We keep traffic away from road works that are often reached only by public stairs. We need a stair-climbing robot with a folding signal mast, so that crews stop carrying signs and tools up by hand.

1. Fifty robots a year, at no more than 15,000 euros each for parts and assembly.
2. It climbs and descends straight stairs of 36 degrees with 160 mm risers, and stands still on them if power fails.
3. It carries 20 kg with the mast folded, in a carrier that we will build to suit.
4. It travels at 6 km/h on the level.
5. The mast shows two of our LED signs to the traffic, one above the other. Each is 640 x 320 mm, weighs 1.5 kg and draws 24 W at 12 V. The upper sign's top edge is at least 1.6 m above the ground. Traffic also sees an amber light on each side.
6. Folded, it fits a van bay 1,000 mm long, 650 mm wide and 600 mm high. The van's lift takes 80 kg.
7. With the mast up it stands in gusts of 12 m/s on level ground. In stronger wind it may fold the mast.
8. One charge lasts a shift of seven hours' signalling and one hour's driving, in rain too.
9. It detects obstacles at both ends.
10. People stand close by. The mast must stop and back off when it touches someone, and there must be an emergency stop at each end. One person must be able to push a dead robot away without opening it.
11. The builder is a small special-machine shop with two fitters. There is money for one production tool, and its printers take pieces up to 350 mm.

---

**What the stair asks**

The stair decides most of this robot. I budget 60 kg, but a first sum of the groups comes nearer 69 kg, so I size for 69 kg plus the 20 kg load: 89 kg, or 870 N.

Tracks would climb, but they need a long, heavy undercarriage and scrub the steps at every turn. Clusters of three small wheels need twelve wheels and a second rotation. I take four wheels of 300 mm on a wheelbase of 525 mm. A rigid wheel of that size would fail: its axle is 150 mm up and the riser is 160 mm, so it would only rub on a vertical face. The wheel must fold round the edge. Its tyre is therefore a 7 mm rubber band on 18 swept ribs. Six jointed pairs of links tie the rim to the hub, folding in the wheel's plane but resisting side load. They leave room for a dent of about 45 mm.

Tipping backward is the real danger. I put the load over the nose, 682 mm ahead of the rear axle, with its centre 150 mm above the folded mast. With the empty centre of mass estimated at 301 mm, the loaded one is (69 x 301 + 20 x 682) / 89 = 387 mm ahead, and about 205 mm above the axle. Sagging tyres raise the pitch to about 39 degrees. There the centre lies 387 cos 39 - 205 sin 39 = 172 mm ahead of the axle, and the step edge up to 148 mm. That is just enough at rest, but only with the nose uphill in both directions. So the computer stops it when the front camera sees the floor end ahead, as at the top of stairs, or the rear one sees a riser behind.

At that pitch the rear pair carries 58%, or 505 N. Lifting it over an edge takes 505 x 0.148 = 75 N m, or 37 N m a wheel. A 400 W motor at 3,200 rpm through 30:1 gives 33 N m continuously and 75 N m at peak. Rear torque also lifts the nose, which the weight holds down with 870 x 0.172 = 150 N m, so on loaded stairs I hold each rear drive to 65 N m.

Each wheel has its own gearmotor and the robot steers by skidding. One motor per axle with a differential would lose its drive when one wheel leaves a step. The 2 N m motor brakes hold 60 N m at each wheel, so the robot stands without power. A locked pull handle on the front releases all four through two cables.

A gearmotor reaches 177 mm inward from a wall whose inner face is 180 mm from the centre, which leaves 6 mm between opposite units. That sets the body's width. Wheel blows must not reach the gearboxes, so each axle runs in two 6204 bearings in a housing outside the wall. A hexagon of 17 mm couples it to the gearbox.

**Getting two signs up from a low deck**

Two signs end to end are 1,280 mm long and the bay is 1,000 mm, so one rigid board is out. A telescopic mast would have to stack upright signs of 640 mm under a 600 mm roof. I fold the mast in two: a bed hinged at the rear, and a head lying face down on it.

A second actuator could open the head, but it would need its own drive, cable and interlock. Instead, a long link on each side keeps the knee pods level while the bed rises through 90 degrees. Gears of 38 teeth, module 2.5, then turn the head by the same angle. Their 95 mm centre distance is the two panels, 66 mm each, less the two outer halves, plus a 29 mm gap.

At the start of the lift the estimated weights ask (7 x 1.02 + 10 x 0.38 + 1.8 x 0.70) x 9.81 = 120 N m. The head counts with 1.02 m because it opens while the bed rises. The 4 kN ball-screw actuator acts on at least 91 mm, which gives 360 N m. It uses 184 mm of its 200 mm stroke. The head's own 22 N m puts about 230 N on each gear mesh, and two gas springs relieve that.

A jam is harder on the links. With the actuator at its 5 kN peak against the stop of the raised mast, each takes 5,000 x 0.092 / 0.037 / 2 = 6.2 kN. A 38 x 12 mm aluminium link, 698 mm long, buckles at 7.6 kN. That margin is thinner if a strap or a jammed gear holds the folded mast shut. The links' lever is then only 28 mm, and after 75 N m for the mast's weight each takes (455 - 75) / 0.028 / 2 = 6,800 N. This puts 6.8 x 160 / 65 = 17 kN on the upper of two 10 mm dowels in the post, or 213 MPa in shear. Bolts alone would slip there. Against the stop of the raised mast the hinge holds links and actuator together, about 16 kN, which takes its 12 mm shaft and the rear cross bar to their yield. The drive's torque limit must trip first, and that is to be tested. The driver also caps the actuator at 2,500 N: this at least halves these loads, and 2,500 x 0.091 = 228 N m still lifts the mast.

**Building fifty for the price**

The single production tool goes to the tyre, because pressing 200 a year in a mould is quicker than cutting them from thick rubber sheet. Apart from circuit boards and bought parts, everything else must come from sheet, bar, tube, block or printer. The body is a tub of 5052 sheet, 3 mm in the walls and 2 mm in the floor, which bends and welds well. A welded tube frame would need a separate floor and more brackets. Bolted cross bars and 6 mm braces carry the wheel and mast loads. The mast frames are 6061 rails and tubes, welded in a jig and closed with 1.2 mm pans. Aluminium keeps the mass inside the lift's limit. Shafts and highly loaded pins are 42CrMo4.

The outer covers are printed in ASA, which stands sunlight. The front and rear ends are about 450 and 500 mm wide, so I split each 60 mm off centre to fit the printer.

The floor is arched between the motors. I estimate that a 160 mm step edge reaches 126 mm up. The polypropylene skid lies at 152 mm.

The 48 V, 25 Ah battery lies behind the front motors, where it helps to hold the nose down. Wheel drivers hang on the walls, and the power and safety boards sit on a tray. One sleeved cable loops past the hinge from a sealed plug. Another bends through the knee between two glands. Foam seals the bay cover, and a coaming and hood guard the actuator's slot.

The fitters weld the tub, then add gearmotors, bearing units, cross bars, electronics and battery. Front cap and deck follow, then bed, rear covers, head, pods and links. Eccentrics in the posts set both links until the folded head rests on its buffers. The wheels go on last. For service the mast goes up and the bay cover lifts off. On a dead robot a hexagon key through the belly winds the mast up first, which is workshop work.

**Against the brief**

- Cost: not costed; parts and the fitters' hours must be priced before release. Laser-cut parts, printed covers, one mould and a single mast actuator serve it.
- Stairs: not yet met, and to be tested; the sums allow the climb, but not a sudden stop on the way down. The loaded robot tips at 42.4 degrees against a pitch of 39, the empty one at 41.7. This is its weakest point. It is held to 0.2 m/s on stairs, and a tilt sensor, not yet among the model's parts, is to back it off at 41 degrees. That is too little: the rear axle must move back within the bay's spare 129 mm, and the tipping angles, drive limits and belly clearance be worked out anew.
- Standing without power: the sums allow it at rest. On the way down a sudden brake stop from 0.2 m/s can lift the loaded centre by 0.2² / 19.6 = 2 mm; 24 mm inside the edge and about 430 mm above it, it tips after 24² / 860 = 0.7 mm, and empty sooner still. The axle's new place must allow for this stop, which is to be tested with and without the load. The four brakes hold 240 N m; the slope asks 870 x sin 36 x 0.15 = 77 N m. On a step's edge a rear wheel asks 37 N m of its 60.
- Load: 20 kg, met only over the nose of the folded mast, on two M6 bolts, with its centre no more than 150 mm above the mast. The pads reach 56 mm behind the bolts, so even its whole weight pulling rearward asks only 196 x 150 / 56 / 2 = 263 N of each, where an M6 holds several kN. On stairs the load is as open as the climb.
- Speed: not yet met. 107 rpm on 300 mm gives 6.0 km/h, with nothing to spare. Tyre sag may take a little off, so the motors must turn faster than 3,200 rpm on the level; how much, and whether they can on a low battery, is to be tested.
- Signs: met. The upper edge stands at 1,829 mm. With the mast up, the amber bars shine at the traffic through their end caps; their brightness is to be tested.
- Van bay: met, at 871 x 588 x 537 mm over pods, tyres and lamps. Moving the rear axle adds to the length.
- Mass: met without the load, on an estimate of 60 to 69 kg. The 20 kg must come off before the lift.
- Wind: at 12 m/s the panels feel 88 Pa x 1.3 x 0.58 m² = 66 N at 1.13 m, or 75 N m. Body and wheels resist with about 110 N m, so it tips near 14 m/s. The sums allow it, but it is to be tested. Without outriggers, the mast must fold at a mean wind of 8 m/s.
- Shift: 7 x 115 + 1 x 200 = 1,005 Wh of 1,200 Wh. Met with a new pack, on estimated loads. Aged to 80% it holds 960 Wh and falls short, so it needs a larger pack or a smaller draw, to be settled on measured loads.
- Rain: to be tested.
- Obstacles: each end has a depth camera and two ultrasonic sensors, but the lidar sees only forward. Range is to be tested.
- Touch: five safety edges and a limit on drive torque stop the mast and back it off. Guards fill the gear nips. A finger could still reach the other teeth from the edge, so the pod covers close round them to within 2.5 mm of the panels. To be tested.
- Emergency stops: one at each end on two channels, met on the level. Pressed on the way down a stair, they set the brakes and can tip it, so there they wait for the axle's new place.
- Pushing a dead robot: the handle is outside, so nothing is opened. The push force is to be tested.
- Builder: met for tool and printers. There is one mould, and the printed covers fit 350 mm. The fitters' hours are not estimated.

**To be done next**

The model that follows lacks the first and the fourth of these; all five hold up its release.

1. Find the rear axle's new place and add the tilt sensor, then try the brake stop.
2. Test that the front camera stops it at a stair's top, and the rear one at its foot.
3. Test the tilt driver's limit.
4. Settle the motor speed and, on measured loads, the battery pack.
5. Price the parts and the fitters' hours.

design.py (build123d, millimetres) builds the pieces and their assembly, and ends with product, the parts list, where each made piece names the folder of its shop programs. Its other words: bodies: what moves as one, the first standing still; joins: how the copies of a body hold; joints: a tree, each at 0 in the pose drawn; stops: copies that meet at the end of a range; loops: pins that close a linkage; couples: gears, screws, belts and cables; rolls: how it runs on the floor; cables: drawn only; order: each copy with the way it comes from, and how far; show: about six seconds of the product at work; along: threaded on before the wire is fixed; carries: the load of its use; yearly: how many are made in a year; spec: the ratings, loads, sizes and flows of such a product; drives: what moves each axis; tools: tool points with their payload; unit: two parts of one bought reducer or screw; harnesses: wires and cables with their ends, holds and runs, cut to length. Part 1 of 5:

FILE: design.py
"""Stair-climbing robot on four flexible wheels, with a two-fold signal mast. x: along the axles, y: forward, z: up."""
import math
from functools import cache

from build123d import *


X, Y, Z = Vector(1, 0, 0), Vector(0, 1, 0), Vector(0, 0, 1)
CUT, KEEP = Mode.SUBTRACT, Mode.INTERSECT
SIDES = (1, -1)  # right, left
CORNERS = [(s, e) for e in (-1, 1) for s in SIDES]  # (side, end)
CORNER_NAMES = ["rear right", "rear left", "front right", "front left"]
CLEAR = {3: 3.4, 4: 4.5, 5: 5.5, 6: 6.6, 8: 9}  # ISO 273 medium
TAPPING_CLEAR, TAPPING_PILOT = 3.9, 2.8  # for 3.5 tapping screws
CLINCH_D, RIVET_NUT = 5.4, {4: (6, 11), 6: (9, 14)}  # hole for an M4 clinch nut; hole and set length of rivet nuts
SINK = 2.24  # ISO 10642 head, in screw diameters
LEAD = 0.5  # lead-in chamfer

# ---- Wheels
WHEEL_D, TYRE_W, TYRE_X, WHEELBASE = 300, 35, 252, 525
AXLE_Y, AXLE_Z = WHEELBASE / 2, WHEEL_D / 2
RIBS, RIB_T, BAND_T, RIB_ROOT_R, RIB_FILLET = 18, 10, 7, 77, 2
RIB_LINE = [(72, -26), (110, -17), (148, 8)]  # radius, angle
CAP_D, CAP_T, CAP_CHAMFER = 150, 5, 2
KNEES, RIM_BOLT_R, WHEEL_CLOCK = 6, 139, 48
LOBE_R, LOBE_D, LOBE_ANGLE = 58, 18, 30
HUB_D, HUB_SEAT, HUB_SPIGOT = 130, (4, 27), (76, 4)
HUB_POCKET_D, HUB_DISH_D, HUB_HOLE_R, HUB_HOLE_D, WEB_HOLE_R, WEB_HOLE_D = 66, 92, 46.5, 32, 24.5, 16
DISC_D, DISC_HOLE_R, DISC_HOLE_D = 128, 51, 16
DISC_T, DISC_PIN_R, HUB_LINK, RIM_LINK, RIM_LINK_W = 5, 66, 45, 58, 14
# A skid turn bends a knee with 5.8 N m across the wheel's plane: 35 MPa at the edges of its bushes, which bear 70
HUB_LINK_T, HUB_LINK_W, FRAME_EYE_D, FRAME_PIN_D, FRAME_PIN_HEAD, FRAME_BUSH_T = 10, 8, 18, 10, (16, 3), 1
FRAME_BUSH_D, FRAME_PIN_L = FRAME_PIN_D + 2 * FRAME_BUSH_T, FRAME_PIN_HEAD[1] + HUB_LINK_T + 2 * FRAME_BUSH_T + 0.2
RIM_SLEEVE_D, RIM_SLEEVE_WALL, RIM_SLEEVE_L, TYRE_WASHER, LINER = 6, 0.8, TYRE_W + DISC_T + 0.5, (12, 1), 0.5

# ---- Wheel drives
AXLE_D, AXLE_X, COLLAR_D, COLLAR_XS, SLEEVE_D, SLEEVE_L = 20, 160, 26, (203, 208), 25, 10
BEARING_D, BEARING_W, BEARING_RING_D = 47, 14, 28.6  # 6204
BEARING_XS = (COLLAR_XS[1], COLLAR_XS[1] + BEARING_W + SLEEVE_L)
AXLE_L = TYRE_X + HUB_SEAT[1] - 0.5 - AXLE_X
HEX_AF, HEX_PLAY, HEX_PILOT, GEAR_HEX_L, GEAR_PILOT_D = 17, 0.04, 17.5, 25, 50  # at peak torque the hexagon presses the hub with 80 MPa at its corners
HOUSING_D, HOUSING_L, FLANGE_D, FLANGE_T, SPIGOT_D, FLANGE_PCD = 55, 65, 102, 8, 60, 85
SEAL_D, SEAL_W, CIRCLIP_D, CIRCLIP_T = 35, 7, 49.5, 1.75  # DIN 3760, DIN 472
GEARBOX_L, MOTOR_L, BRAKE_L, ENCODER_L, MOTOR_W = 62, 76, 24, 15, 60
MOTOR_SOCKET_X, ENCODER_SOCKET_X, SOCKET_RISE = 95, 11, 38

# ---- Tub
SHEET, BEND_R = 3, 4
TUB_X, TUB_Z, TUB_TOP, TUB_LIP_X, TUB_LIP_Y, TROUGH_Y = 183, 95, 330, 206, 255, 298
# Between the motors' troughs the belly is arched: on sagging tyres the edge of a 160 step reaches z = 126, that of a 180 step 139
BELLY_Z, ARCH_Y, SKID, SKID_SINK, FLOOR_T, FLOOR_Y = 152, 207, (358, 424, 4), 0.5, 2, 218
ARCH_Z = BELLY_Z + SKID[2]
WALL_X, FLOOR_Z, DECK_Z = TUB_X - SHEET, ARCH_Z + FLOOR_T, TUB_TOP + SHEET
TUB_END = [(TROUGH_Y, 106), (338, 192), (354, 266), (354, 322), (346, TUB_TOP)]
WALL_WINDOWS = [((145, 207), (90, 54)), ((10, 291), (200, 42))]
BAR_W, BAR_T, BAR_Y, BAR_BOLT, BAR_PIN, BAR_PIN_SIZE = 60, 12, 295, 9, 22, (6, 22)
BAR_Z, BAR_END_TAP, BAR_EDGE_TAP = TUB_TOP - BAR_T / 2, 16, 8
FLOOR_BAR_Y, FLOOR_BAR_H = 73, 40
BRACE_T, BRACE_TOP = 6, TUB_TOP - 0.5
BRACE_X, BRACE_EDGE = TUB_X + BRACE_T, [(230, 180), (238, 238)]
FRONT_BRACE, REAR_BRACE = [(274, BRACE_TOP), (316, BRACE_TOP), (298, 180)], [(262, BRACE_TOP), (346, BRACE_TOP), (354, 322), (354, 240), (298, 180)]
FRONT_BRACE_WINDOW, REAR_BRACE_WINDOW = ((278, 264), 76, 26, 76), ((280, 264), 76, 38, 90)  # middle, length, width, slant
DECK_EDGE_Y, DECK_SCREW_Y, LIP_SCREW_X, LIP_SCREW_YS = -235, 309, 197, (-220, -110, 0, 110, 220)
TONGUE_X, TONGUE_Y, LAP = 50, -24, 16
DECK_SLOT, BED_SLOT, HOOD = (40, -151, -51), (48, -236, -99), (58, -165, -40)  # width, from, to
COAMING_H, HOOD_ZS, HOOD_WALL = 9, (337, 343.5, 348), 2
LID_T, LID_X, LID_GAP, GASKET_T, SIDE_GASKET_T = 1.2, TUB_LIP_X - 1, 5, 3, 8
LID_SEAT = TUB_TOP + LID_GAP
LID_Z, STANDOFF_D = LID_SEAT + LID_T, 7.1
SKID_SCREWS = [(s * x, y) for s in SIDES for x, y in ((164, -195), (140, -70), (140, 55), (164, 195))]
FAN, FAN_AT, FAN_STUDS, VENT, VENT_PITCH = (60, 25), (-12, -90), (50, 50), (40, 6), 10
CRANK_SLOT, CRANK_AT = (26, 10), (-45, 57)
SPLASH_MAT = (200, 56, 10)
TRAY_W, TRAY_L, TRAY_Y, TRAY_POST = 264, 224, -104, 16
TRAY_Z = ARCH_Z + TRAY_POST + SHEET
TRAY_SCREWS = [(x, TRAY_Y + y) for x in (-122, 122) for y in (-102, 102)]
BATTERY, BATTERY_Y, STRAP_T, STRAP_W, STUD_X = (300, 125, 90), 153, 2, 40, 164
BATTERY_Z, PAD, PAD_FITTED = FLOOR_Z + STRAP_T, (280, 36, 3), 2

# ---- Skin of the lower body
SKIN, SEAM = 3, 0.4
END_Y, CHIN_Z, SILL_Z, KNUCKLE_Z, SHOULDER_Z, HORN_Z, DECK_CHAMFER = 367, 92, 175, 265, 345, 391, 14
FLANK = [(215, CHIN_Z), (222, KNUCKLE_Z), (227, SHOULDER_Z)]
HORN, HORN_SLOPE = [(229, 357), (249, 386), (249, HORN_Z)], [(-241, SHOULDER_Z), (-337, 420)]
VALLEY = [(141, 310), (225, 379), (225, 420)]
CHIN = [(-END_Y, KNUCKLE_Z), (-345, 190), (-303, CHIN_Z)]
HORN_Y, REAR_SEAM_Y, FRONT_SEAM_Y, CHIN_SEAM_Y, SEAM_KNEE_Z, CAP_SPLIT_X = -289, 328, 335, 280, 195, -60
WAIST_Y, WAIST_L = -193, 200
FENDER_RIB_Z, WAIST_RIB_Z, WAIST_SCREW, FENDER_SCREW_YS = 215, 260, 70, (243, 294)
CAP_SCREW_X, CAP_SCREW_Z, FRONT_SCREW_X, CHIN_SCREW = 197, 315, 126, (150, 289)
TAIL_L, TAIL_H, TAIL_Z = 300, 12, 282
STOP_AT, STOP_SEAT_D, PANEL_HOLE, FACET_Z = (163, -361, 250), 33, 22.3, 230  # IEC 60947-5-1 panel hole
MAST_SOCKET_AT, MAST_SOCKET_D, MAST_PLUG = (147, -340), 16, (30, 19)  # the plug: reach and height of its outlet
RECESS_W, RECESS_Y = 114, 326
CAMERA, CAMERA_Z, CAMERA_SCREW = (90, 25, 25), 170.5, (30, 305)
SONAR_X, SONAR_D, CHARGE_X, ISOLATOR_X, RELEASE_X, FRONT_STOP_X, FACE_Z = 90, 19, 140, -88, 88, -155, 292
LIDAR_Y, LIDAR_W, LIDAR_H, LIDAR_SCREWS, LIDAR_HOLE, LIDAR_GASKET_D = 405, 65, 38, (36, 48), 20, 34
PLATE_W, PLATE_T, PLATE_R, PLATE_BOLTS = 70, 6, 9, (52, 36)

# ---- Mast: two like panels; w counts from a panel's middle plane toward its sign
HINGE_Y, BED_Z, KNEE_Y, TILT = -BAR_Y, 383, 403, 90
MODULE, TEETH, GEAR_T, GEAR_HOLE_R, GEAR_HOLE_D, BACKLASH = 2.5, 38, 8, 28, 20, 0.2
GEAR_SCREW_RS, GEAR_CLOCK = (22, 18), 90 / TEETH  # along and across a rail, and a quarter of a pitch from a tooth
HEAD_Z = BED_Z + MODULE * TEETH
PANEL_X, PANEL_W, PANEL_REAR, SHELL_T = 203, 33, -266, 1.2
PANEL_NOSE, PANEL_GAP = KNEE_Y + PANEL_W, HEAD_Z - BED_Z - 2 * PANEL_W
RAIL_T, RAIL_W, FRAME_PLAY = 6, 30, 0.3
BED_RAIL_WINDOWS, HEAD_RAIL_WINDOWS = [(-242, -212), (-58, 3), (85, 160), (175, 250), (342, 370)], [(-195, -115), (-55, 25), (140, 250), (342, 370)]
RAIL_X, BACK_W = PANEL_X - SHELL_T - FRAME_PLAY - RAIL_T, SHELL_T - PANEL_W
FRAME_REAR, FRAME_NOSE = PANEL_REAR + SHELL_T + FRAME_PLAY, PANEL_NOSE - SHELL_T - FRAME_PLAY
REST_Y = 277  # the bed's buffers stand under its second cross tube
TUBE_W, TUBE_H, TUBE_WALL, TUBE_R, TUBE_YS, CABLE_HOLE = 25, 50, 2, 3, (-85, REST_Y), (100, 18)
BEVEL, NOSE_FLANGE_W = 22.2, 9.3  # the noses are bevelled on their sign side, and roll past each other 25 apart
NOSE_TUBE_Y, NOSE_TUBE_W, NOSE_WALL = FRAME_NOSE - TUBE_W / 2, BACK_W + TUBE_W / 2, 3
REAR_BAR_T, CHEEK_T, CHEEK_GAP, CHEEK_LOBE_R = 10, 6, 24, 25
CHEEK_NOTCH = [(-230, -33), (-102, -33), (-130, -7), (-202, -7)]  # room for the actuator's tube
TOP_X, TOP_REAR, TOP_BOLT_X = 160, -223, 174
TOP_SEAM_Y, TOP_SEAM_DEPTH = 387, 0.3
TOP_RIM = 8  # the top panel's tongues stop short of the shell's bends
TOP_TONGUES = [(PANEL_REAR + TOP_RIM, -167), (-56, 145), (258, 366)]
SIGN, SIGN_Y, SIGN_SCREW_X = (320, 640), 70, 140
SIGN_W = BACK_W + TUBE_H
SIGN_SCREWS = [(s * SIGN_SCREW_X, y) for s in SIDES for y in TUBE_YS]
BEZEL_SCREW_YS, BEZEL_TAP, SIGN_GAP = (-225, 75, 355), 7, 2
DUCT_X, DUCT_W, DUCT_SLOT, DUCT_Y, DUCT_WALL, DUCT_FLOOR, DUCT_CABLE = 179, 20, 13, 391, 8, 9, 15.5
EDGE, EDGE_LEAD, EDGE_STUB, LOW_EDGE_AT, TOP_EDGE_AT = (16, 580, 7), 130, (8, 9), (191, 30), (176, 64)  # safety edges
NOSE_EDGE, NOSE_EDGE_STUB, WIND_AT, WIND_SENSOR = (20, 390, PANEL_GAP / 2), 30, (180, 372), (12, 22)
SIDE_PLATE, SIDE_PLATE_AT = (34, 30, 2), (-244, 378)
LUG_W, LUG_OUT, LUG_H, SIDE_LUG_YS, REAR_LUG_X, TWIN_LUG = 18, 14, 32, (-187, -3, 149, 294), 136, 25
BED_SIDE_LUG, BED_REAR_LUG, HINGE_LUG = (-135, 365), (-166, 353), 22  # y or x, and the underside's z
STOP_BLOCK_L, STOP_SCREW_X = 45, 13
BUFFER_AT = (184, -247)
SHAFT_D, BUSH_D, BUSH_L, BUSH_PRESS, SHAFT_END_D = 12, 14, 17, 0.04, 10
HINGE_SHAFT, SHAFT_FLAT, LEAF_CAP = (-142, 186), (8, 0.5), (18, 2)
LEAF_X, LEAF, KNUCKLE_W, KNUCKLE_R, ROOT_FILLET, LEAF_SCREWS = 94, (122, 64, 8), 35.6, 16, 6.5, (102, 36)
GLAND_X, GLAND_W, GLAND_NUT = 62, -19, (12, 15, 3)
PEDESTAL_X, PEDESTAL_W, PEDESTAL_FLANK, PEDESTAL_BORE, FOOT_T, PEDESTAL_SCREWS = 126, 26, 20, SHAFT_D + 0.03, 8, (42, 36)
SENSOR_X, SENSOR_D, SENSOR_L, SENSOR_EAR, SENSOR_PCD, SENSOR_SCREW = 162, 38, 26, 4, 28, (178, 24)
ARM_T, ARM_Y, ARM_SCREW = 2, 307, (330, 18)
GEAR_X = PANEL_X + ARM_T
POD_X, POD_T, POD_OUT, POD_W, POD_ZS, POD_CHAMFER = GEAR_X + GEAR_T + 1.5, 15, 238.5, 110, (328, 533), 28
POD_SCREWS, POD_WINDOW, POD_NUBS, POD_NUB = [(416, 490), (409, 355)], (380, 397, 425), [(409, 466), (413, 372)], (10, 4)
POD_EDGE, POD_BOSS_H, PIN_SEAT_L, NIP_T, NIP_Y, NIP_H, NIP_GAP, NIP_SCREW_YS = 11, 23, 12, 9, 26, 56, 2, (-43, -34)
LINK_Y, LINK_Z, LINK_W, LINK_T, LINK_X = -332, 411, 38, 12, 239.3
LINK_L = KNEE_Y - HINGE_Y
PIN_Y = LINK_Y + LINK_L
POST_W, POST_XS, POST_TOP, POST_CHAMFER = 44, (229, 239), 445, 7
POST = [(BRACE_X, 242), (206, 242), (206, 330), (POST_XS[1], 379), (POST_XS[1], POST_TOP), (POST_XS[0], POST_TOP), (POST_XS[0], 375), (BRACE_X, 343)]
POST_BOLTS, POST_T, POST_CAP_TAP = [(y, z) for y in (-11, 11) for z in (268, 299)], POST[1][0] - BRACE_X, 10
POST_DOWEL, POST_DOWEL_ZS = (10, 24), (251, 316)
ECCENTRIC_D, ECCENTRIC_HEAD, THROW = 18, (22, 3), 1.5
BRACKET_H, BRACKET_T, BRACKET_D, BRACKET_SCREW, BRACKET_Z, BRACKET_YS = 29, 4, 18, (18, 24), 373, (-182, -88, 33)
BRACKET_X = PANEL_X + BRACKET_H
SPRING_Y, SPRING_Z, SPRING_X, SPRING_D, SPRING_TUBE, EYE_W = 96, 481, 264, 22, 205, 10
GUARD_Y, GUARD_LEG, GUARD_L, GUARD_SCREW = 35, 25, 62, (15, 18)
LAMP_X, LAMP_Y, LAMP_Z, LAMP, LAMP_WALL, LAMP_R = 260, 41, 356, (80, 346, 34), 2, 5
LAMP_CAP_T, LAMP_PLUG, LAMP_BACK, LAMP_SCREWS = 8, 13, (72, 346, 5), (44, 332)
LAMP_PIVOT, LAMP_EYE, LAMP_LEAD = (33, 288), (14, 204), (62, 366)
LAMP_BOARD, LAMP_BOARD_RISE = (60, 326), 16
LAMP_WINDOW_X, LAMP_WINDOWS, LENS_T = 25, [(-139, -81), (-55, -2), (22, 56)], 2
LAMP_DIMPLE = (33, -11)
STAY_W, STAY_T, TIE_D, ROD_END_W, ROD_END_L, TIE_GAP = 30, 6, 14, 9, 22, 7
ACTUATOR_FOOT, ACTUATOR_EYE, ACTUATOR_D, PIN_D = (52, FLOOR_Z + FLOOR_BAR_H / 2), (-165, 385), 36, 10
CLEVIS_BASE, CLEVIS_R, CLEVIS_SCREWS = (70, 36), 13, (52, 20)

# ---- Electrics
BOARD_T, BOARD_POST, BOARD_EDGE = 1.6, 10, 5
POWER_BOARD, POWER_AT = (100, 180), (72, -104)
SAFETY_BOARD, SAFETY_AT = (80, 130), (-86, -134)
MAST_BOARD, MAST_AT = (70, 110), (0, 0)
BOARD_Z = TRAY_Z - SHEET + BOARD_POST
CONTACTOR, CONTACTOR_AT = (40, 46, 52), (-13, -160)
CHOPPER, CHOPPER_AT = (40, 70, 30), (-78, -34)
DRIVER, CONVERTER, COMPUTER, ROUTER = (90, 64, 28), (80, 64, 32), (130, 64, 42), (76, 64, 26)
EAR, EAR_T, ANTENNA = 13, 3, (60, 16, 5)
DRIVER_Y, DRIVER_Z, UNIT_Z = 250, 268, 207
DRIVER_ATS = [(s, e * DRIVER_Y, DRIVER_Z) for s, e in CORNERS] + [(1, 10, UNIT_Z)]  # (side, y, z); the last works the actuator
CONVERTER_AT, COMPUTER_AT, ROUTER_AT = (1, -135, UNIT_Z), (-1, 0, UNIT_Z), (-1, -135, UNIT_Z)


# ---------------------------------------------------------------- Places and features
def polar(r, angle):
    return r * math.cos(math.radians(angle)), r * math.sin(math.radians(angle))


def ring(r, count, start=0):
    return [polar(r, start + 360 * k / count) for k in range(count)]


def grid(size, about=(0, 0)):
    return [(about[0] + i * size[0] / 2, about[1] + j * size[1] / 2) for i in SIDES for j in SIDES]


def heading(a, b):
    return math.degrees(math.atan2(b[1] - a[1], b[0] - a[0]))


def both_sides(half):
    return half + [(-u, v) for u, v in reversed(half)]


def board_holes(size, about=(0, 0)):
    return [(about[0] + s * (size[0] / 2 - BOARD_EDGE), about[1] + e * (size[1] / 2 - BOARD_EDGE)) for s in SIDES for e in (-1, 0, 1)]


def ears(size):
    return [(0, s * (size[1] + EAR) / 2) for s in SIDES]


def at(point, way=Z, across=None):
    return Location(Plane(origin=point, z_dir=way, x_dir=across))


def side(s, x, y, z, turn=0):
    """On side s, x from the middle: the piece's z points outward and its y up."""
    return at((s * x, y, z), s * X, s * Y) * Rot(0, 0, turn)


def upright(s, x, thick, y, z, turn=0):
    """A plate from x to x + thick on side s, with its own x forward."""
    return side(1, x if s > 0 else -x - thick, y, z, turn)


def on_wall(s, y, z):
    return side(-s, -WALL_X, y, z)


def on_facet(x, depth=0):
    """On the sloping face under an end's knuckle, pointing outward."""
    (y0, z0), (y1, z1) = CHIN[:2]
    return at((x, y0 + (y1 - y0) * (FACET_Z - z0) / (z1 - z0), FACET_Z), Vector(0, z1 - z0, y0 - y1), X) * Pos(0, 0, -depth)


def block(xs, ys, zs, mode=Mode.ADD):
    with Locations(tuple((a + b) / 2 for a, b in (xs, ys, zs))):
        Box(*(abs(b - a) for a, b in (xs, ys, zs)), mode=mode)


def boss(place, d, z0, z1, mode=Mode.ADD):
    with Locations(place * Pos(0, 0, (z0 + z1) / 2)):
        Cylinder(d / 2, abs(z1 - z0), mode=mode)


def hole(point, way, d, depth):
    boss(at(point, way), d, 0, depth, CUT)


def holes(points, d):
    with Locations(*points):
        Circle(d / 2, mode=CUT)


def window(xs, ys, r=3):
    with Locations(((xs[0] + xs[1]) / 2, (ys[0] + ys[1]) / 2)):
        RectangleRounded(abs(xs[1] - xs[0]), abs(ys[1] - ys[0]), r, mode=CUT)


def outline(plane, points, grow=0):
    with BuildSketch(plane) as sketch:
        Polygon(*points, align=None)
        if grow:
            offset(amount=grow, kind=Kind.INTERSECTION)
    return sketch.sketch


def bent(plane, middle, thick, radius):
    """The section of a bent sheet, from the corners of its middle line."""
    with BuildSketch(plane) as sketch:
        with BuildLine():
            FilletPolyline(*middle, radius=radius + thick / 2)
        trace(line_width=thick)
    return sketch.sketch


def turned(profile):
    """Revolves a profile of (diameter, z)."""
    revolve(outline(Plane.XZ, [(d / 2, z) for d, z in profile]), Axis.Z)


def led_in(d, z0, z1, way=1):
    """A stretch of profile with a lead-in at both ends; way is -1 in a bore."""
    return [(d - 2 * way * LEAD, z0), (d, z0 + LEAD), (d, z1 - LEAD), (d - 2 * way * LEAD, z1)]


ORIGIN = Location()
BED, HEAD = Pos(0, 0, BED_Z), Pos(0, 0, HEAD_Z) * Rot(0, 180, 0)
PANELS = (BED, HEAD)
REAR, FRONT = ORIGIN, Rot(0, 0, 180)
FLIP = Rot(180, 0, 0)


# ---------------------------------------------------------------- Wheel
LOBES = ring(LOBE_R, KNEES, LOBE_ANGLE)
KNEE_SPAN = RIM_BOLT_R - DISC_PIN_R
HUB_LINK_ANGLE = math.degrees(math.acos((HUB_LINK**2 + KNEE_SPAN**2 - RIM_LINK**2) / (2 * HUB_LINK * KNEE_SPAN)))
FRAME_KNEE = (DISC_PIN_R + polar(HUB_LINK, HUB_LINK_ANGLE)[0], polar(HUB_LINK, HUB_LINK_ANGLE)[1])


def make_tyre():
    """Swept ribs let the band fold round a stair's edge; six lobes key it to the hub. At 90 Shore A it sags 13 mm under the robot."""
    with BuildSketch() as rib:
        with BuildLine():
            ThreePointArc(*[polar(*p) for p in RIB_LINE])
        trace(line_width=RIB_T)
    with BuildSketch() as slots:
        Circle(WHEEL_D / 2 - BAND_T)
        Circle(RIB_ROOT_R, mode=CUT)
        with PolarLocations(0, RIBS):
            add(rib.sketch, mode=CUT)
    with BuildSketch() as slot:
        add(slots.faces().sort_by(Axis.Y)[-1])
        fillet(slot.vertices(), RIB_FILLET)
    with BuildPart() as tyre:
        with BuildSketch():
            Circle(WHEEL_D / 2)
            Circle(HUB_D / 2, mode=CUT)
            with Locations(*LOBES):
                Circle(LOBE_D / 2)
            with PolarLocations(0, RIBS):
                add(slot.sketch, mode=CUT)
            with PolarLocations(RIM_BOLT_R, KNEES):
                Circle(TYRE_WASHER[0] / 2)
            holes(LOBES, CLEAR[5])
            holes(ring(RIM_BOLT_R, KNEES), RIM_SLEEVE_D)
        extrude(amount=TYRE_W / 2, both=True)
    return tyre.part


HUB_OUTSIDE = [(HUB_SPIGOT[0] - 1.3, -HUB_SPIGOT[1]), (HUB_SPIGOT[0] - 0.3, LEAD - HUB_SPIGOT[1]), (HUB_SPIGOT[0] - 0.3, 0), *led_in(HUB_D, 0, TYRE_W)]
HUB_INSIDE = [(HUB_POCKET_D, -HUB_SPIGOT[1]), (HUB_POCKET_D, HUB_SEAT[0]), *led_in(HEX_PILOT, *HUB_SEAT, -1), (HUB_DISH_D, HUB_SEAT[1]), (HUB_DISH_D, TYRE_W)]


def make_hub():
    with BuildPart() as hub:
        turned(HUB_OUTSIDE + HUB_INSIDE[::-1])
        with BuildSketch():
            with Locations(*LOBES):
                Circle(LOBE_D / 2)
            with PolarLocations(HUB_HOLE_R, KNEES):
                Circle(HUB_HOLE_D / 2)
            with PolarLocations(WEB_HOLE_R, KNEES, LOBE_ANGLE):
                Circle(WEB_HOLE_D / 2)
            RegularPolygon(HEX_AF / 2, 6, major_radius=False)
        extrude(amount=TYRE_W, both=True, mode=CUT)
    return hub.part


def make_hub_cap():
    with BuildPart() as cap:
        boss(ORIGIN, CAP_D, 0, CAP_T)
        chamfer(cap.edges().sort_by(Axis.Z)[-1], CAP_CHAMFER)
        with Locations(*[(*p, CAP_T) for p in LOBES]):
            CounterSinkHole(CLEAR[5] / 2, SINK * 5 / 2, counter_sink_angle=90)
    return cap.part


def make_frame_disc():
    """The knees fold in between its ears, so that a stair's edge can dent the tyre by 45 mm."""
    with BuildPart() as disc:
        with BuildSketch() as plan:
            Circle(DISC_D / 2)
            with PolarLocations(DISC_PIN_R, KNEES):
                Circle(CAP_D / 2 - DISC_PIN_R)
            fillet([v for v in plan.vertices() if abs(math.hypot(v.X, v.Y) - DISC_D / 2) < 0.01], 5)
            holes([(0, 0)], HUB_SPIGOT[0])
            holes(LOBES, 5)
            holes(ring(DISC_PIN_R, KNEES), 5)
            holes(ring(DISC_HOLE_R, 2 * KNEES, LOBE_ANGLE / 2), DISC_HOLE_D)
        extrude(amount=DISC_T)
    return disc.part


def flat_link(length, width, thick, first, second):
    with BuildPart() as link:
        with BuildSketch():
            SlotCenterPoint((length / 2, 0), (length, 0), width)
            holes([(0, 0)], first)
            holes([(length, 0)], second)
        extrude(amount=thick)
    return link.part


def make_hub_link():
    eyes = [(0, 0), (HUB_LINK, 0)]
    with BuildPart() as link:
        with BuildSketch() as plan:
            Rectangle(HUB_LINK, HUB_LINK_W, align=(Align.MIN, Align.CENTER))
            with Locations(*eyes):
                Circle(FRAME_EYE_D / 2)
            fillet([v for v in plan.vertices() if abs(abs(v.Y) - HUB_LINK_W / 2) < 0.01], 5)
            holes(eyes, FRAME_BUSH_D)
        extrude(amount=HUB_LINK_T)
    return link.part


def make_rim_link():
    return flat_link(RIM_LINK, RIM_LINK_W, DISC_T, RIM_SLEEVE_D + 2 * LINER, 5)


def make_rim_sleeve():
    """The rim bolt tightens on it through the rubber, and the rim link turns on its end."""
    with BuildPart() as sleeve:
        boss(ORIGIN, RIM_SLEEVE_D, 0, RIM_SLEEVE_L)
        Hole(RIM_SLEEVE_D / 2 - RIM_SLEEVE_WALL)
    return sleeve.part


COLLAR_ZS, HUB_HEX_Z, AXLE_TAP, AXLE_BORE = [x - AXLE_X for x in COLLAR_XS], TYRE_X + HUB_SEAT[0] - 1 - AXLE_X, 20, (10, 40)
AXLE_OUTSIDE = [(HEX_AF - 1, 0), (AXLE_D + 0.01, 2), (AXLE_D + 0.01, COLLAR_ZS[0]), *led_in(COLLAR_D, *COLLAR_ZS),  # k6 under the bearings
                (AXLE_D + 0.01, COLLAR_ZS[1]), (AXLE_D + 0.01, AXLE_L - 2), (HEX_AF - 1, AXLE_L)]


def axle_hexagon():
    with BuildSketch() as sketch:
        RegularPolygon((HEX_AF - HEX_PLAY) / 2, 6, major_radius=False)
    return sketch.sketch


def make_axle():
    """One hexagon sits in the gearbox's hollow output, the other in the hub."""
    with BuildPart() as axle:
        turned([(0, AXLE_BORE[1] + 1.8), AXLE_BORE, (AXLE_BORE[0], 0), *AXLE_OUTSIDE, (0, AXLE_L)])
        for start, end in ((0, GEAR_HEX_L), (HUB_HEX_Z, AXLE_L)):
            with BuildSketch(Plane.XY.offset(start)):
                Circle(COLLAR_D / 2)
                add(axle_hexagon(), mode=CUT)
            extrude(amount=end - start, mode=CUT)
        hole((0, 0, AXLE_L), -Z, 8, AXLE_TAP)
    return axle.part


BEARING_Z0, BEARING_Z1 = BEARING_XS[0] - BRACE_X, BEARING_XS[1] + BEARING_W - BRACE_X
SPIGOT_L, GROOVE_W = BRACE_T + SHEET - 0.5, 1.85
HOUSING_OUTSIDE = [*led_in(SPIGOT_D - 0.2, -SPIGOT_L, 0)[:2], (SPIGOT_D - 0.2, 0), *led_in(FLANGE_D, 0, FLANGE_T), (HOUSING_D, FLANGE_T), *led_in(HOUSING_D, 0, HOUSING_L)[2:]]
HOUSING_INSIDE = [*led_in(GEAR_PILOT_D, -SPIGOT_L, 0, -1)[:2], (GEAR_PILOT_D, BEARING_Z0 - 8), (BEARING_D, BEARING_Z0 - 5), (BEARING_D, BEARING_Z1),  # 47 H7
                  (41, BEARING_Z1), (41, HOUSING_L - SEAL_W), (SEAL_D, HOUSING_L - SEAL_W), *led_in(SEAL_D, 0, HOUSING_L, -1)[2:]]


def make_bearing_housing():
    with BuildPart() as housing:
        turned(HOUSING_OUTSIDE + HOUSING_INSIDE[::-1])
        boss(ORIGIN, CIRCLIP_D, BEARING_Z0 - GROOVE_W, BEARING_Z0, CUT)  # DIN 472 groove
        with PolarLocations(FLANGE_PCD / 2, 4, 45):
            Hole(CLEAR[8] / 2)
    return housing.part


def bush_profile(d, bore, length):
    return led_in(d, 0, length), [(bore, 0), (bore, length)]


def pin_profile(collar_d, collar, journal, bore, spigot=0):
    """A hollow pivot pin: a screw through it clamps its collar down, and a spigot behind the collar takes the shear."""
    back = [*led_in(BUSH_D - 0.02, -spigot, 0)[:2], (BUSH_D - 0.02, 0)] if spigot else []
    return [*back, *led_in(collar_d, 0, collar), (SHAFT_D - 0.03, collar), *led_in(SHAFT_D - 0.03, 0, collar + journal)[2:]], [(bore, -spigot), (bore, collar + journal)]


EYE_X0, EYE_X1 = SPRING_X - EYE_W / 2 - 0.3, SPRING_X + EYE_W / 2 + 0.3
LINK_OUT, POST_PIN_X = LINK_X + LINK_T + 0.5, POST_XS[0] - ECCENTRIC_HEAD[1] - 2
ROUND_PIECES = {  # outside and inside profile
    "axle sleeve": (led_in(SLEEVE_D, 0, SLEEVE_L), led_in(AXLE_D + 0.06, 0, SLEEVE_L, -1)),
    "frame pin": ([*led_in(FRAME_PIN_HEAD[0], 0, FRAME_PIN_HEAD[1]), (FRAME_PIN_D - 0.05, FRAME_PIN_HEAD[1]), (FRAME_PIN_D - 0.05, FRAME_PIN_L - 0.3), (FRAME_PIN_D - 0.4, FRAME_PIN_L)],
                  [(5.3, 0), (5.3, FRAME_PIN_L)]),
    "post pin": pin_profile(19, 2, LINK_OUT - POST_PIN_X - 2, 8.4),
    "knee pin": pin_profile(2 * POD_EDGE, POST_XS[1] - POD_X - POD_BOSS_H, EYE_X1 - POST_XS[1], 8.4, PIN_SEAT_L - 0.5),
    "spring pin": pin_profile(BRACKET_D, EYE_X0 - BRACKET_X, EYE_X1 - EYE_X0, CLEAR[6]),
    "knee spacer": bush_profile(18, 12.2, EYE_X0 - LINK_OUT),
    "lamp spacer": bush_profile(24, CLEAR[6], LAMP_X - LAMP_BACK[2] - BRACKET_X - STAY_T),
    "tie spacer": bush_profile(11, CLEAR[6], TIE_GAP),
    "cover spacer": bush_profile(24, CLEAR[6], LID_GAP),
}


def round_piece(name):
    outside, inside = ROUND_PIECES[name]
    with BuildPart() as piece:
        turned(outside + inside[::-1])
    return piece.part


def make_axle_sleeve():
    return round_piece("axle sleeve")


def make_frame_pin():
    """Its screw clamps it on end, which holds 7.5 N m; the hub link turns on it between the flanges of two bushes."""
    return round_piece("frame pin")


def make_post_pin():
    return round_piece("post pin")


def make_knee_pin():
    return round_piece("knee pin")


def make_spring_pin():
    return round_piece("spring pin")


def make_knee_spacer():
    return round_piece("knee spacer")


def make_lamp_spacer():
    return round_piece("lamp spacer")


def make_tie_spacer():
    return round_piece("tie spacer")


def make_cover_spacer():
    return round_piece("cover spacer")


# ---------------------------------------------------------------- Chassis
WAIST_YS = (WAIST_Y + WAIST_L / 2, WAIST_Y + 1.5 * WAIST_L)
FENDER_HOLE_YS = [-e * y for e in SIDES for y in FENDER_SCREW_YS]
COVER_SCREW_YS = [y + e * WAIST_SCREW for y in WAIST_YS for e in SIDES]
WALL_UNITS = [(DRIVER, p) for p in DRIVER_ATS] + [(CONVERTER, CONVERTER_AT), (COMPUTER, COMPUTER_AT), (ROUTER, ROUTER_AT)]
WALL_SCREWS = [(s, y, z + dz) for size, (s, y, z) in WALL_UNITS for _, dz in ears(size)]
LIP_SCREWS = [(s * LIP_SCREW_X, y) for s in SIDES for y in LIP_SCREW_YS]
TONGUE_SCREWS = [(s * (TONGUE_X - LAP / 2), y) for s in SIDES for y in (DECK_EDGE_Y - LAP / 2, TONGUE_Y - 2 * LAP)]
CHIN_SCREWS = grid((2 * CHIN_SCREW[0], 2 * CHIN_SCREW[1]))
UNIT_SCREWS = [(CONTACTOR_AT[0], CONTACTOR_AT[1] + v) for _, v in ears(CONTACTOR)] + [(CHOPPER_AT[0] + v, CHOPPER_AT[1]) for _, v in ears(CHOPPER)]


def tub_side(s):
    half = SHEET / 2
    middle = [(s * x, z) for x, z in [(TUB_LIP_X, TUB_TOP - half), (TUB_X - half, TUB_TOP - half), (TUB_X - half, TUB_Z)]]
    relief_y, relief_z = TUB_LIP_Y + 4, TUB_TOP - SHEET - BEND_R - 3
    with BuildPart() as wall:
        extrude(bent(Plane.XZ, middle, SHEET, BEND_R), TROUGH_Y, both=True)
        for e in SIDES:
            block((0, s * 250), (e * TUB_LIP_Y, e * 300), (relief_z, DECK_Z), CUT)
            end = [(e * y, z) for y, z in [*TUB_END, (relief_y, TUB_TOP), (relief_y, TUB_END[0][1])]]
            extrude(outline(Plane.YZ.offset(s * (TUB_X - half)), end), half, both=True)
        with BuildSketch(Plane.YZ):
            RectangleRounded(2 * ARCH_Y, 2 * ARCH_Z, 12)
            with Locations((-AXLE_Y, AXLE_Z), (AXLE_Y, AXLE_Z)):
                Circle(SPIGOT_D / 2)
                with PolarLocations(FLANGE_PCD / 2, 4, 45):
                    Circle(CLEAR[8] / 2)
            with Locations(*[(e * BAR_Y + k * BAR_BOLT, BAR_Z) for k, e in CORNERS]):
                Circle(CLEAR[6] / 2)
            with Locations(*[(LINK_Y + y, z) for y, z in POST_BOLTS]):
                Circle(CLEAR[8] / 2)
            with Locations(*[(LINK_Y, z) for z in POST_DOWEL_ZS]):
                Circle(POST_DOWEL[0] / 2)
            with Locations(*[(HINGE_Y + e * BAR_PIN, BAR_Z) for e in SIDES]):
                Circle(BAR_PIN_SIZE[0] / 2)
            with Locations(*[(y, WAIST_RIB_Z) for y in COVER_SCREW_YS], *[(y, FENDER_RIB_Z) for y in FENDER_HOLE_YS]):
                Circle(TAPPING_CLEAR / 2)
            for middle, size in WALL_WINDOWS:
                with Locations(middle):
                    RectangleRounded(*size, 20)
        extrude(amount=TUB_X, both=True, mode=CUT)
        for hand, y, z in WALL_SCREWS:
            if hand == s:
                hole((s * WALL_X, y, z), s * X, 3, SHEET)
        for y in LIP_SCREW_YS:
            hole((s * LIP_SCREW_X, y, TUB_TOP), -Z, STANDOFF_D, SHEET)
    return wall.part


def make_tub_side_right():
    return tub_side(1)


def make_tub_side_left():
    return tub_side(-1)


def belly_openings():
    """The fan's inlet, and the way for a hexagon key to the actuator's hand drive."""
    with BuildSketch() as sketch:
        with Locations(FAN_AT):
            with GridLocations(VENT_PITCH, 0, 5, 1):
                SlotOverall(*VENT, rotation=90)
        with Locations(CRANK_AT):
            SlotOverall(*CRANK_SLOT, rotation=90)
    return sketch.sketch


def make_floor():
    """A top hat, welded between the tub's sides: its crown is the belly, its brims lie under the motors."""
    half = FLOOR_T / 2
    middle = [(-TROUGH_Y, TUB_Z + half), (half - FLOOR_Y, TUB_Z + half), (half - FLOOR_Y, ARCH_Z + half)]
    with BuildPart() as floor:
        extrude(bent(Plane.YZ, both_sides(middle), FLOOR_T, FLOOR_T), WALL_X, both=True)
        with BuildSketch():
            for points, d in ((SKID_SCREWS + CHIN_SCREWS, CLINCH_D), (TRAY_SCREWS, STANDOFF_D), (grid(FAN_STUDS, FAN_AT), 4), ([(s * STUD_X, BATTERY_Y) for s in SIDES], 5)):
                with Locations(*points):
                    Circle(d / 2)
            add(belly_openings())
            with Locations((0, -AXLE_Y), (0, AXLE_Y)):  # the fan's air leaves, and water drains, under the motors
                with GridLocations(2 * VENT_PITCH, 0, 10, 1):
                    SlotOverall(*VENT, rotation=90)
        extrude(amount=FLOOR_Z, mode=CUT)
    return floor.part


def brace(rear):
    """Lies on the tub's wall, and leads the moments of a wheel and, at the rear, of a link post into the cross bar."""
    with BuildPart() as plate:
        with BuildSketch():
            Polygon(*(BRACE_EDGE + (REAR_BRACE if rear else FRONT_BRACE))[::-1], align=None)
            with Locations((AXLE_Y, AXLE_Z)):
                Circle(FLANGE_D / 2)
                Circle(SPIGOT_D / 2, mode=CUT)
                holes(ring(FLANGE_PCD / 2, 4, 45), CLEAR[8])
            holes([(BAR_Y + e * BAR_BOLT, BAR_Z) for e in SIDES], CLEAR[6])
            holes([(y, FENDER_RIB_Z) for y in FENDER_SCREW_YS] + [(DRIVER_Y, DRIVER_Z + ears(DRIVER)[1][1])], 5)
            middle, length, width, slant = REAR_BRACE_WINDOW if rear else FRONT_BRACE_WINDOW
            with Locations(middle):
                SlotOverall(length, width, rotation=slant, mode=CUT)
            if rear:
                holes([(BAR_Y + e * BAR_PIN, BAR_Z) for e in SIDES], BAR_PIN_SIZE[0])
                holes([(y - LINK_Y, z) for y, z in POST_BOLTS], CLEAR[8])
                holes([(-LINK_Y, z) for z in POST_DOWEL_ZS], POST_DOWEL[0])
        extrude(amount=BRACE_T)
    return plate.part


def make_rear_brace():
    return brace(True)


def make_front_brace():
    return brace(False)


def make_cross_bar():
    """At the rear, two pins in each end take the actuator's twist: 1.8 kN a pin."""
    with BuildPart() as bar:
        with BuildSketch():
            Rectangle(2 * WALL_X, BAR_W)
            holes([p for s in SIDES for p in grid(PEDESTAL_SCREWS, (s * PEDESTAL_X, 0))] + [(0, BAR_Y - DECK_SCREW_Y)], 6)
            holes(grid(PLATE_BOLTS), CLEAR[6])
        extrude(amount=BAR_T / 2, both=True)
        for s, e in CORNERS:
            hole((s * WALL_X, e * BAR_BOLT, 0), -s * X, 6, BAR_END_TAP)
            hole((s * WALL_X, e * BAR_PIN, 0), -s * X, BAR_PIN_SIZE[0], BAR_END_TAP)
        for x in (-FRONT_SCREW_X, 0, FRONT_SCREW_X):
            hole((x, -BAR_W / 2, 0), Y, 4, BAR_EDGE_TAP)
    return bar.part


def make_floor_bar():
    with BuildPart() as bar:
        with BuildSketch():
            Rectangle(2 * WALL_X, FLOOR_BAR_H)
            holes(grid(CLEVIS_SCREWS), 6)
        extrude(amount=BAR_T / 2, both=True)
    return bar.part


def oval(size, grow=0, mode=Mode.ADD):
    width, y0, y1 = size
    with Locations((0, (y0 + y1) / 2)):
        SlotOverall(y1 - y0 + 2 * grow, width + 2 * grow, rotation=90, mode=mode)


def deck_edge(inset):
    """The rear deck's front edge and tongue, from right to left."""
    return both_sides([(LID_X, DECK_EDGE_Y - inset), (TONGUE_X - inset, DECK_EDGE_Y - inset), (TONGUE_X - inset, TONGUE_Y - inset)])


def make_rear_deck():
    """Bedded in sealant, as are the seams of the caps."""
    rear = both_sides([(-LID_X, HORN_Y - 16), (-WALL_X, HORN_Y - 16), (-WALL_X, SEAM - REAR_SEAM_Y)])
    with BuildPart() as deck:
        with BuildSketch():
            Polygon(*rear, *deck_edge(0), align=None)
            holes([p for s in SIDES for p in grid(PEDESTAL_SCREWS, (s * PEDESTAL_X, HINGE_Y))] + [(0, -DECK_SCREW_Y)], CLEAR[6])
            holes(TONGUE_SCREWS, STANDOFF_D)
            oval(DECK_SLOT, mode=CUT)  # the actuator swings in this slot of the tongue
        extrude(amount=SHEET)
    return deck.part


def make_coaming():
    """Keeps the deck's water out of the slot."""
    with BuildPart() as coaming:
        with BuildSketch():
            oval(DECK_SLOT, SKIN)
            oval(DECK_SLOT, mode=CUT)
        extrude(amount=COAMING_H)
    return coaming.part


def make_rain_hood():
    """Sealed onto the actuator's tube, which has the same slant with the mast up as with it folded: both ways the hood lies over the coaming."""
    with BuildPart() as hood:
        with BuildSketch(Plane.XY.offset(HOOD_ZS[0])):
            oval(HOOD)
        extrude(amount=HOOD_ZS[2] - HOOD_ZS[0])
        chamfer(hood.edges().group_by(Axis.Z)[-1], HOOD_WALL)
        with BuildSketch(Plane.XY.offset(HOOD_ZS[0])):
            oval(HOOD, -HOOD_WALL)
        extrude(amount=HOOD_ZS[1] - HOOD_ZS[0], mode=CUT)
        boss(ACTUATOR, ACTUATOR_D + 0.2, 0, ACTUATOR_L, CUT)
    return hood.part


REST_ATS = [(s * (PEDESTAL_X + PEDESTAL_SCREWS[0] / 2), REST_Y) for s in SIDES]
LID_BOLTS = [*REST_ATS, (0, DECK_SCREW_Y)]


def make_bay_cover():
    """Laps the rear deck, the tub's lips and the front cap on foam, which stand-offs let it squeeze by a third. It lifts off with the actuator pinned."""
    with BuildPart() as cover:
        with BuildSketch() as plan:
            Polygon(*deck_edge(LAP)[::-1], *both_sides([(LID_X, FRONT_SEAM_Y + LAP)]), align=None)
            fillet(plan.vertices(), 2)
            holes(LIP_SCREWS + TONGUE_SCREWS, CLEAR[4])
            holes(LID_BOLTS, CLEAR[6])
        extrude(amount=LID_T)
    return cover.part


def make_deck_gasket():
    with BuildPart() as gasket:
        with BuildSketch():
            Polygon(*deck_edge(LAP)[::-1], *deck_edge(0), align=None)
            holes(TONGUE_SCREWS, STANDOFF_D + 0.4)
        extrude(amount=GASKET_T)
    return gasket.part


SIDE_GASKET = (LID_X - WALL_X, FRONT_SEAM_Y - DECK_EDGE_Y)


def make_side_gasket():
    with BuildPart() as gasket:
        with BuildSketch():
            with Locations((WALL_X, DECK_EDGE_Y)):
                Rectangle(*SIDE_GASKET, align=Align.MIN)
            holes([(LIP_SCREW_X, y) for y in LIP_SCREW_YS], STANDOFF_D + 0.4)
        extrude(amount=SIDE_GASKET_T)
    return gasket.part


def make_skid():
    with BuildPart() as skid:
        with BuildSketch():
            RectangleRounded(*SKID[:2], 2)
            add(belly_openings(), mode=CUT)
        extrude(amount=SKID[2])
        with Locations(*[at((*p, 0), -Z) for p in SKID_SCREWS]):
            CounterSinkHole(CLEAR[4] / 2, SINK * 4 / 2 + SKID_SINK, counter_sink_angle=90)
    return skid.part


def make_equipment_tray():
    with BuildPart() as tray:
        with BuildSketch():
            with Locations((0, TRAY_Y)):
                RectangleRounded(TRAY_W, TRAY_L, 5)
            holes(TRAY_SCREWS, CLEAR[4])
            holes(board_holes(POWER_BOARD, POWER_AT) + board_holes(SAFETY_BOARD, SAFETY_AT), 4.2)
            holes(UNIT_SCREWS, 3)
            for size, middle in ((POWER_BOARD, POWER_AT), (SAFETY_BOARD, SAFETY_AT)):
                with Locations(middle):
                    RectangleRounded(size[0] - 28, size[1] - 20, 10, mode=CUT)
            with Locations(FAN_AT):
                RectangleRounded(FAN[0] + 2, FAN[0] + 2, 4, mode=CUT)
        extrude(amount=SHEET)
    return tray.part


def make_battery_tray():
    half = BATTERY[1] / 2 + 1.5 * STRAP_T
    with BuildPart() as tray:
        extrude(bent(Plane.YZ, both_sides([(-half, 28), (-half, STRAP_T / 2)]), STRAP_T, STRAP_T), STUD_X + 10, both=True)
        for s in SIDES:
            hole((s * STUD_X, 0, 0), Z, CLEAR[5], STRAP_T)
        with BuildSketch():
            RectangleRounded(BATTERY[0] - 40, BATTERY[1] - 40, 10)
            with Locations(*[(x, y - BATTERY_Y) for x, y in SKID_SCREWS if y > BATTERY_Y]):
                Circle(5)
        extrude(amount=STRAP_T, mode=CUT)
    return tray.part


def make_battery_strap():
    leg, half = BATTERY[0] / 2 + STRAP_T / 2 + 0.5, STRAP_T / 2
    with BuildPart() as strap:
        extrude(bent(Plane.XZ, both_sides([(-STUD_X - 10, half), (-leg, half), (-leg, BATTERY[2] + PAD_FITTED + half)]), STRAP_T, STRAP_T), STRAP_W / 2, both=True)
        for s in SIDES:
            hole((s * STUD_X, 0, 0), Z, CLEAR[6], STRAP_T)
    return strap.part


def make_lidar_plate():
    """Its end is bent down in front of the lidar's case, and takes the knocks."""
    half = PLATE_T / 2
    nose = LIDAR_Y - BAR_Y + LIDAR_W / 2 + PLATE_R + half
    with BuildPart() as plate:
        extrude(bent(Plane.YZ, [(-BAR_W / 2, half), (nose, half), (nose, -LIDAR_H)], PLATE_T, PLATE_R), PLATE_W / 2, both=True)
        for points, d in ((grid(PLATE_BOLTS), 6), (grid(LIDAR_SCREWS, (0, LIDAR_Y - BAR_Y)), CLEAR[3])):
            for point in points:
                hole((*point, 0), Z, d, PLATE_T)
    return plate.part

def post_section():
    with BuildSketch(Plane.XZ) as section:
        Polygon(*POST, align=None)
        fillet([v for v in section.vertices() if (round(v.X), round(v.Y)) in (POST[2], POST[6])], 12)
    return section.sketch


def post_way(s):
    """The room that a post takes in a horn."""
    with BuildPart() as room:
        block((s * (POST_XS[0] - 0.4), s * (POST_XS[1] + 0.4)), (LINK_Y - POST_W / 2 - 0.4, LINK_Y + POST_W / 2 + 0.4), (HORN_Z - 2 * SKIN, POST_TOP))
    return room.part


def make_link_post():
    """Stands on the rear brace and rises through the horn. Two dowels take the link's force, four bolts its prying."""
    with BuildPart() as post:
        extrude(post_section(), POST_W / 2, both=True)
        chamfer(post.edges().group_by(Axis.Z)[-1].filter_by(Axis.X), POST_CHAMFER)
        hole((POST_XS[0], 0, LINK_Z - THROW), X, ECCENTRIC_D, POST_XS[1] - POST_XS[0])
        hole((sum(POST_XS) / 2, -POST_W / 2, LINK_Z - THROW), Y, 5, POST_W)  # two set screws lock the eccentric
        for y, z in POST_BOLTS:
            hole((BRACE_X, y, z), X, 8, POST_T)
        for z in POST_DOWEL_ZS:
            hole((BRACE_X, 0, z), X, POST_DOWEL[0], POST_T)
        for e in SIDES:
            hole((CAP_SCREW_X, e * POST_W / 2, CAP_SCREW_Z), -e * Y, 4, POST_CAP_TAP)
    return post.part


ECCENTRIC_OUTSIDE = [(ECCENTRIC_D - 0.03, 0), *led_in(ECCENTRIC_D - 0.03, 0, POST_XS[1] - POST_XS[0])[2:]]


def make_link_eccentric():
    """Turned in its post, it shifts a link by up to 1.5 mm either way: each side is set until the folded head lies on its buffer."""
    with BuildPart() as eccentric:
        with BuildSketch():
            RegularPolygon(ECCENTRIC_HEAD[0] / 2, 6, major_radius=False)
        extrude(amount=-ECCENTRIC_HEAD[1])
        turned([(0, 0), *ECCENTRIC_OUTSIDE, (0, ECCENTRIC_OUTSIDE[-1][1])])
        with Locations((0, THROW)):
            Hole(SHAFT_D / 2)
    return eccentric.part


def buttress(half, foot, height, r, foot_width=0):
    """A round head on two flanks."""
    with BuildSketch(Plane.YZ) as sketch:
        slope = math.atan2(height - foot, half) + math.asin(r / math.hypot(half, height - foot))
        touch = (r * math.sin(slope), height + r * math.cos(slope))
        with BuildLine():
            Polyline((-touch[0], touch[1]), (-half, foot), (half, foot), touch)
            ThreePointArc(touch, (0, height + r), (-touch[0], touch[1]))
        make_face()
        if foot_width:
            Rectangle(foot_width, foot, align=(Align.CENTER, Align.MIN))
            fillet([v for v in sketch.vertices() if (round(abs(v.X)), round(v.Y)) == (half, foot)], ROOT_FILLET)
    return sketch.sketch


PEDESTAL_H, CLEVIS_H = BED_Z - DECK_Z, FLOOR_BAR_Y - ACTUATOR_FOOT[0]


def pedestal_section():
    return buttress(PEDESTAL_FLANK, FOOT_T, PEDESTAL_H, KNUCKLE_R, BAR_W)


def make_pedestal():
    with BuildPart() as pedestal:
        with BuildSketch():
            RectangleRounded(BAR_W, BAR_W, 2)
            holes(grid(PEDESTAL_SCREWS), CLEAR[6])
        extrude(amount=FOOT_T)
        extrude(pedestal_section(), PEDESTAL_W / 2, both=True)
        with Locations(at((-PEDESTAL_W / 2, 0, PEDESTAL_H), -X)):
            CounterSinkHole(PEDESTAL_BORE / 2, PEDESTAL_BORE / 2 + LEAD, counter_sink_angle=90)
        for way in (Z, -Y):
            hole((0, 0, PEDESTAL_H), way, 5, KNUCKLE_R + 2)
    return pedestal.part


def make_actuator_clevis():
    with BuildPart() as clevis:
        extrude(buttress(CLEVIS_BASE[1] / 2, FOOT_T, CLEVIS_H, CLEVIS_R), CHEEK_GAP / 2 + CHEEK_T, both=True)
        Box(CHEEK_GAP, 100, 100, mode=CUT)
        with BuildSketch():
            RectangleRounded(*CLEVIS_BASE, 4)
            holes(grid(CLEVIS_SCREWS), CLEAR[6])
        extrude(amount=FOOT_T)
        hole((-CHEEK_GAP, 0, CLEVIS_H), X, PIN_D, 2 * CHEEK_GAP)
    return clevis.part


PIN_GRIP = CHEEK_GAP + 2 * CHEEK_T + 0.3
PIN_OUTSIDE = [*led_in(15, -3, 0), (PIN_D - 0.04, 0), *led_in(PIN_D - 0.04, 0, PIN_GRIP + 4)[2:]]
PIN_GROOVE = (8, PIN_GRIP, PIN_GRIP + 1.1)  # DIN 6799 8


def make_clevis_pin():
    with BuildPart() as pin:
        turned([(0, -3), *PIN_OUTSIDE, (0, PIN_OUTSIDE[-1][1])])
        boss(ORIGIN, PIN_D, *PIN_GROOVE[1:], CUT)
        boss(ORIGIN, *PIN_GROOVE)
    return pin.part


# ---------------------------------------------------------------- Covers, all cut from one skin
@cache
def valley(grow, horns):
    """The room over the deck."""
    section = VALLEY if horns else [(TUB_LIP_X, VALLEY[0][1]), (TUB_LIP_X, VALLEY[-1][1])]
    edge = DECK_CHAMFER - END_Y
    with BuildPart() as room:
        extrude(outline(Plane.XZ, both_sides(section), grow), 400, both=True)
        extrude(outline(Plane.YZ, [(edge - 22, DECK_Z - 22), (edge, DECK_Z), (300, DECK_Z), (300, 410), (edge - 22, 410)], grow), 300, both=True, mode=KEEP)
    return room.part


@cache
def skin(inset, horns):
    """The body from one end to well past its middle; the rear end has the horns."""
    brow = [(-END_Y, 420)] if horns else [(40 - END_Y, DECK_Z - DECK_CHAMFER + 40), (-END_Y, DECK_Z - DECK_CHAMFER)]
    with BuildPart() as body:
        extrude(outline(Plane.XZ, both_sides(FLANK + HORN * horns), -inset), 400, both=True)
        extrude(outline(Plane.YZ, [*brow, *CHIN, (-ARCH_Y, CHIN_Z), (-ARCH_Y, SILL_Z), (200, SILL_Z), (200, 420)], -inset), 300, both=True, mode=KEEP)
        add(valley(inset, horns), mode=CUT)
    return body.part


def seam_line(y, shift):
    return [(shift - y, 420), (shift - y, SEAM_KNEE_Z), (shift - CHIN_SEAM_Y, TUB_Z), (shift - CHIN_SEAM_Y, 80)]


def cap_screws(rear):
    """Where an end cap's screws enter the posts and the cross bar."""
    outer = (CAP_SCREW_X, LINK_Y - POST_W / 2, CAP_SCREW_Z) if rear else (FRONT_SCREW_X, -BAR_Y - BAR_W / 2, BAR_Z)
    return [outer, (0, -BAR_Y - BAR_W / 2, BAR_Z), (-outer[0], *outer[1:])]


REAR_STOP, CAP_SEAT = at(STOP_AT, -Y, X), 6
CAMERA_TOP = CAMERA_Z + CAMERA[2] / 2
